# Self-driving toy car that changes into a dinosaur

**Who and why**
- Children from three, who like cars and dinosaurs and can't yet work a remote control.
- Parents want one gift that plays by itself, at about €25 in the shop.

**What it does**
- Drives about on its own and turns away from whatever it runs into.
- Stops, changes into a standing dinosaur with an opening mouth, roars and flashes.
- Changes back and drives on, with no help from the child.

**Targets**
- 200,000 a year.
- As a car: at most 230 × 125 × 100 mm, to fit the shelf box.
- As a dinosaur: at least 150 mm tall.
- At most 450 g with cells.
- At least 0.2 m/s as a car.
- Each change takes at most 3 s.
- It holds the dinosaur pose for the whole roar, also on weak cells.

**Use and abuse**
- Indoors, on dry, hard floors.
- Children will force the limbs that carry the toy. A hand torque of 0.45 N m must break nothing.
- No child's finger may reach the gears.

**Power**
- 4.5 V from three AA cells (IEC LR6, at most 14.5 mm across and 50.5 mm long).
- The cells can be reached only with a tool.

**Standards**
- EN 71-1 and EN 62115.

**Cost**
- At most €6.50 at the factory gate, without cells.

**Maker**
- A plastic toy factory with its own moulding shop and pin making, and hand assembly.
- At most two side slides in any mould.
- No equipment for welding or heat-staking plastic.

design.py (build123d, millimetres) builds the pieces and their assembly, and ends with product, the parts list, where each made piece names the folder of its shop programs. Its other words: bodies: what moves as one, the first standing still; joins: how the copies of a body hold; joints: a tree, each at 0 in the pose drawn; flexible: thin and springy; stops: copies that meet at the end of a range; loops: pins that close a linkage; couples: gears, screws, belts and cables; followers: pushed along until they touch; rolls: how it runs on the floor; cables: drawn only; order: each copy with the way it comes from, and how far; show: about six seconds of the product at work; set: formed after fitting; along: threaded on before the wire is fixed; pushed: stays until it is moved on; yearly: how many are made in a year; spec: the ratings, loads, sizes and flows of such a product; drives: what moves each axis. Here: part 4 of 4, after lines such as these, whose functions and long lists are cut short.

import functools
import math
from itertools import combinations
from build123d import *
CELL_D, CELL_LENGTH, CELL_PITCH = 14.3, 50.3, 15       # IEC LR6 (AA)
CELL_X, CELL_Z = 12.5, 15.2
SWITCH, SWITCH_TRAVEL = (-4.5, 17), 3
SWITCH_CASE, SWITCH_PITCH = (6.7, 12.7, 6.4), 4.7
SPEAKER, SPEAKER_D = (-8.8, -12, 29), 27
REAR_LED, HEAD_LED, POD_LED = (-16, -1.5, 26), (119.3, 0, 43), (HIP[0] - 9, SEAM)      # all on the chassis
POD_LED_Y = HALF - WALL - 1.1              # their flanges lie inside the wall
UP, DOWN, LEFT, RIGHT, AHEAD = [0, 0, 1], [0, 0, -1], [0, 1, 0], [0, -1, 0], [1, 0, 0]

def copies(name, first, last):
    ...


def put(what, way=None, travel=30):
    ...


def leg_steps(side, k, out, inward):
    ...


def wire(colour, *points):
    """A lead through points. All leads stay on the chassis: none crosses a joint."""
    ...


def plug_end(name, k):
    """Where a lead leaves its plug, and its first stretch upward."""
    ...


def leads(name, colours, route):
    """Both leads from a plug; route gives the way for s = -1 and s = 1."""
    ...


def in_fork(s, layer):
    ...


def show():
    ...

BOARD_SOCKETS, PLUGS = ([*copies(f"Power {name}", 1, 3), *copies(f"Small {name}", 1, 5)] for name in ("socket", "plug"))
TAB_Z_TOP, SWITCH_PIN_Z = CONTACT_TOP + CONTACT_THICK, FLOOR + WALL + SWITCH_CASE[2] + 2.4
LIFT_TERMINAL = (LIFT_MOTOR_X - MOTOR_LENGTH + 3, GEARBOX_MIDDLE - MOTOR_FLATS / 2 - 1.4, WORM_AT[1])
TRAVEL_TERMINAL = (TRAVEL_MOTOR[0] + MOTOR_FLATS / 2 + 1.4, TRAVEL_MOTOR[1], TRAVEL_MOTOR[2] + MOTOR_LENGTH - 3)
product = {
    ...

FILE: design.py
    # One rail: three AA cells, 4.5 V, through the 2 A slide switch (the only stop), the "cells" plug, the board's resettable 0.75 A fuse
    # and a MOSFET that blocks reversed cells; 1.2 A at most in all. Power plugs bear 2 A, small plugs 1 A, wires 1.4 A.
    # Motors: a DRV8847 (1 A) with its own dead time; a bridge each on the "lift" and "travel" plugs. The controller chops them to a mean
    # of 3 V and runs one at a time: 0.3 A running, limited to 0.8 A by the driver's shunt. It reads the shunt, and cuts a motor that
    # stays over 0.6 A for a second. The travel starts on a 0.5 s ramp, so that the swivel doesn't spin.
    # End switches: on the board, to two controller inputs. Once one closes, the lift creeps on until the shunt shows the stop, at 0.35 A
    # or after 0.3 s; the clutch would slip only at about 0.4 A.
    # Short of its end switch, the lift runs back when it takes over 0.4 A for 0.15 s, or after 3 s: a finger may be in the way.
    # Speaker: the voice chip's own bridge, on the "speaker" plug. Four LEDs: controller pins and resistors, 9 mA each, on a plug each.
    # There are no brakes, encoders or fans. The controller's program and the chip's sounds are not part of this design.
    "cables": [
        wire("black", *plug_end("cells", 0), (-1.6, -22.8, 42.8), (-4.5, -22.8, 39.5), (-4.5, -22.8, 30), (-1, -23, 26.6), (8, -24.4, 26.4),
             (CELL_X, -25, TAB_Z_TOP)),
        wire("red", *plug_end("cells", 1), (-1.6, -20.8, 42.8), (-4.5, -20.8, 39.5), (-4.5, -20.4, 27), (-3.6, -15, 20.5), (-2.8, 0, 19.6),
             (-2.8, 12, 20), (SWITCH[0], SWITCH[1], SWITCH_PIN_Z)),
        wire("red", (CELL_X + 2 * CELL_PITCH, 25, TAB_Z_TOP), (36, 24.8, 26), (6, 24.8, 26), (-2.4, 24, 24.2),
             (SWITCH[0], SWITCH[1] + SWITCH_PITCH, SWITCH_PIN_Z)),
        *leads("lift", ("blue", "white"), lambda s: [
            (-2, -5.4 + 0.8 * s, 43.6), (-9, -3.4 + 0.6 * s, 44.6), (-13.6, -2.4 + 0.6 * s, 42.6), (-14.3, -0.6, 38 + 1.8 * s),
            (LIFT_TERMINAL[0], LIFT_TERMINAL[1], LIFT_TERMINAL[2] + 2.4 * s)]),
        *leads("travel", ("red", "black"), lambda s: [
            (-1.6, -13.8 + s, 42.8), (-4.5, -13.6 + 0.6 * s, 39.5), (-4.5, -13 + 0.6 * s, 30), (-1, -12.4 + 0.6 * s, 26.6),
            (30, -9.4 + 0.6 * s, 26.6), (58, -12.4 + 0.6 * s, 26.6), (63.6, -12.4 + 0.6 * s, 31), (68, -12 + 0.6 * s, 37.6), *in_fork(s, 1),
            (95, -9 + 0.6 * s, 39.6), (100.6, -4.4 + 0.8 * s, 42.6), (102.6, 2.5 + 1.5 * s, 48.5), (102, 5.6 + 2.2 * s, 52.8),
            (TRAVEL_TERMINAL[0], TRAVEL_TERMINAL[1] + 2.4 * s, TRAVEL_TERMINAL[2])]),
        *leads("speaker", ("yellow", "yellow"), lambda s: [
            (21, -22 + 0.6 * s, 42), (2, -17.6 + 0.6 * s, 45.4), (-8, -15 + s, 45.6), (-13, -13.4 + 1.5 * s, 44), (-13.6, -12.4 + 2 * s, 40.4),
            (SPEAKER[0] - 2.4, SPEAKER[1] + 2.5 * s, SPEAKER[2] + 9)]),
        *leads("tail lamp", ("black", "white"), lambda s: [
            (10.5, -6 - 0.6 * s, 42), (-3, -9 - 0.6 * s, 47), (-14, -8 - 0.6 * s, 46), (-17.4, -8 - 0.6 * s, 38), (-17 + 0.5 * s, -9, 27),
            (-16 + 0.5 * s, -6, 22.6), (REAR_LED[0] + 0.7 * s, REAR_LED[1], REAR_LED[2] - 3.4)]),
        *leads("head lamp", ("black", "white"), lambda s: [
            (60, -20.6 + 0.6 * s, 40), (67, -16.6 + 0.6 * s, 38.4), (74, -13 + 0.6 * s, 36.6), *in_fork(s, 0), (95, -9 + 0.6 * s, 37.4),
            (102, -3.6 + 0.6 * s, 38.2), (110, 2.6 + 0.6 * s, 38.6), (116.6, 5.6 + 0.6 * s, 39.6), (HEAD_LED[0] + 0.5 * s, 3.4, 39.6),
            (HEAD_LED[0] + 0.7 * s, HEAD_LED[1], HEAD_LED[2] - 3.4)]),
        *leads("right pod", ("black", "white"), lambda s: [
            (26.4 + 0.6 * s, -6.5, 41), (27 + 0.6 * s, -15, 41), (29.4 + 0.7 * s, -20.4, 38.6), (POD_LED[0] + s, 3.4 - POD_LED_Y, POD_LED[1])]),
        *leads("left pod", ("black", "white"), lambda s: [
            (16, -2 + 0.6 * s, 43), (5 + 0.6 * s, -1.4, 48.4), (1.6 + 0.6 * s, 4, 50.4), (2 + 0.6 * s, 19, 50.6), (8, 24.2, 45 + 0.6 * s),
            (18, 24.4, 37 + 0.6 * s), (27, 23.8, 35.4 + 0.6 * s), (POD_LED[0] - s, POD_LED_Y - 3.4, POD_LED[1])])],
    # Each lamp, motor, switch and the speaker goes in with its leads on, and the cells' leads are soldered to the tabs in the open
    # chassis; the plugs go in last before the torso closes it.
    "order": [
        put("Chassis-1"), put(["Bridge contact-1", "Bridge contact-2", "End contact-1", "End contact-2"], DOWN),
        put(["Power switch-1", "Switch slider-1"], UP, 40), put(["LED-1", "LED-2", "Speaker-1"], UP, 40), put("Rear lens-1", [-0.2, 0, 0.98], 20),
        put(["Left arm-1", "Right arm-1"], UP),
        put("Idler pin-1", UP), put("Idler gear-1", UP), put("Swivel cage-1", DOWN),
        {"group": "upright", "steps": [put("Gear shaft-1"), put("Pinion-2", DOWN, 10)]}, put("@upright", DOWN, 35),
        put("Travel gear-1", UP),
        {"group": "drive axle", "steps": [put("Drive axle-1"), put("Crown gear-1", RIGHT), put("Drive wheel-1", LEFT, 10),
                                          put("Tread-1", LEFT, 10), put("Drive wheel-2", RIGHT, 10), put("Tread-2", RIGHT, 10)]},
        put("@drive axle", DOWN), put("Swivel disc-1", DOWN, 15), put("Swivel screw-1", DOWN, 15),
        {"group": "travel motor", "steps": [put("Motor cap-1"), put(["Motor can-2", "Motor rotor-2"], UP), put("Pinion-1", DOWN, 10)]},
        put("@travel motor", UP), put(copies("Cap screw", 1, 2), UP, 40),
        {"group": "board", "steps": [put("Board-1"), *(put([f"Home switch-{k}", f"Home plunger-{k}"], UP, 5) for k in (1, 2)),
                                     put(BOARD_SOCKETS, UP, 10)]},
        put("@board", UP, 20), put(copies("Board screw", 1, 2), UP, 20),
        {"group": "lift motor", "steps": [put(["Motor can-1", "Motor rotor-1"]), put("Worm-1", AHEAD, 12)]},
        {"group": "clutch", "steps": [put("Clutch shaft-1"), put("Clutch spring-1", RIGHT, 20), put("Clutch gear-1", RIGHT, 20),
                                      put("Clutch pinion-1", RIGHT, 12)]},
        {"group": "linkage", "steps": [
            put("Crank-1"), put("Crank pin-1", RIGHT, 12), put("Skull rod-1", RIGHT, 15), put("Jaw rod-1", RIGHT, 10),
            put("Crank cheek-1", RIGHT, 6), put("Tail rod-1", LEFT, 8), put("Jaw lever-1", LEFT, 12), put("Long pin-1", RIGHT, 12)]},
        {"group": "gearbox", "steps": [
            put("Gearbox case-1"), put(["Gear pin-1", "Gear pin-2"], LEFT, 20), put("Sector gear-1", LEFT, 20), put("Lift gear-1", LEFT, 20),
            put("Compound gear-1", LEFT, 20), put("@lift motor", LEFT, 25), put("@clutch", LEFT, 20), put("Gearbox lid-1", LEFT, 20),
            put(copies("Gearbox screw", 1, 3), LEFT, 20), put("Hip shaft-1", LEFT, 70), put("@linkage", RIGHT, 45)]},
        put("@gearbox", UP, 40), put(["LED-3", "LED-4"], UP, 35), put(PLUGS, UP, 8),
        {"group": "deck", "steps": [put("Deck-1"), put("Tail-1", UP, 20), put("Tail hinge pin-1", LEFT, 50), put("Spoiler-1", UP, 20),
                                    put(copies("Spoiler screw", 1, 2), DOWN, 25),
                                    put("Torso-1", DOWN, 40), put(copies("Deck screw", 1, 4), DOWN, 35)]},
        put("@deck", UP, 50), put(copies("Shell screw", 1, 6), DOWN, 40), put("Tail link pin-1", LEFT, 55),
        put("Palate-1", AHEAD, 40), put("Skull link pin-1", LEFT, 55),
        {"group": "skull", "steps": [put("Skull-1"), put("Windscreen-1", DOWN, 45)]}, put("@skull", UP, 45),
        put(copies("Head screw", 1, 2), DOWN, 20),
        put("Lower jaw-1", DOWN, 55), put("Neck shaft-1", LEFT, 60),
        *leg_steps("Left", 1, LEFT, RIGHT), *leg_steps("Right", 2, RIGHT, LEFT),
        put("Road wheel-1", LEFT), put("Rear axle-1", LEFT, 100), put("Road wheel-2", RIGHT), put("Axle cap-1", RIGHT, 10),
        put("Hub face-1", LEFT, 12), put("Hub face-2", RIGHT, 12),
        put(copies("Cell", 1, 3), DOWN, 25),
        {"group": "door", "steps": [put("Battery door-1"), put("Retaining washer-1", UP, 3)]},
        {"put": ["@door"], "path": [[-1.35, 0, 0], [0, 0, -12]]},
        put("Door screw-1", DOWN, 12)],
    "show": show(),
    "spec": {"size": [205, 110, 90], "grams": 412, "volts": 4.5, "use": "toy",
             "loads": [{"joint": "hip", "newton_metres": 0.45}]}}     # a hand that forces the legs, until the clutch slips
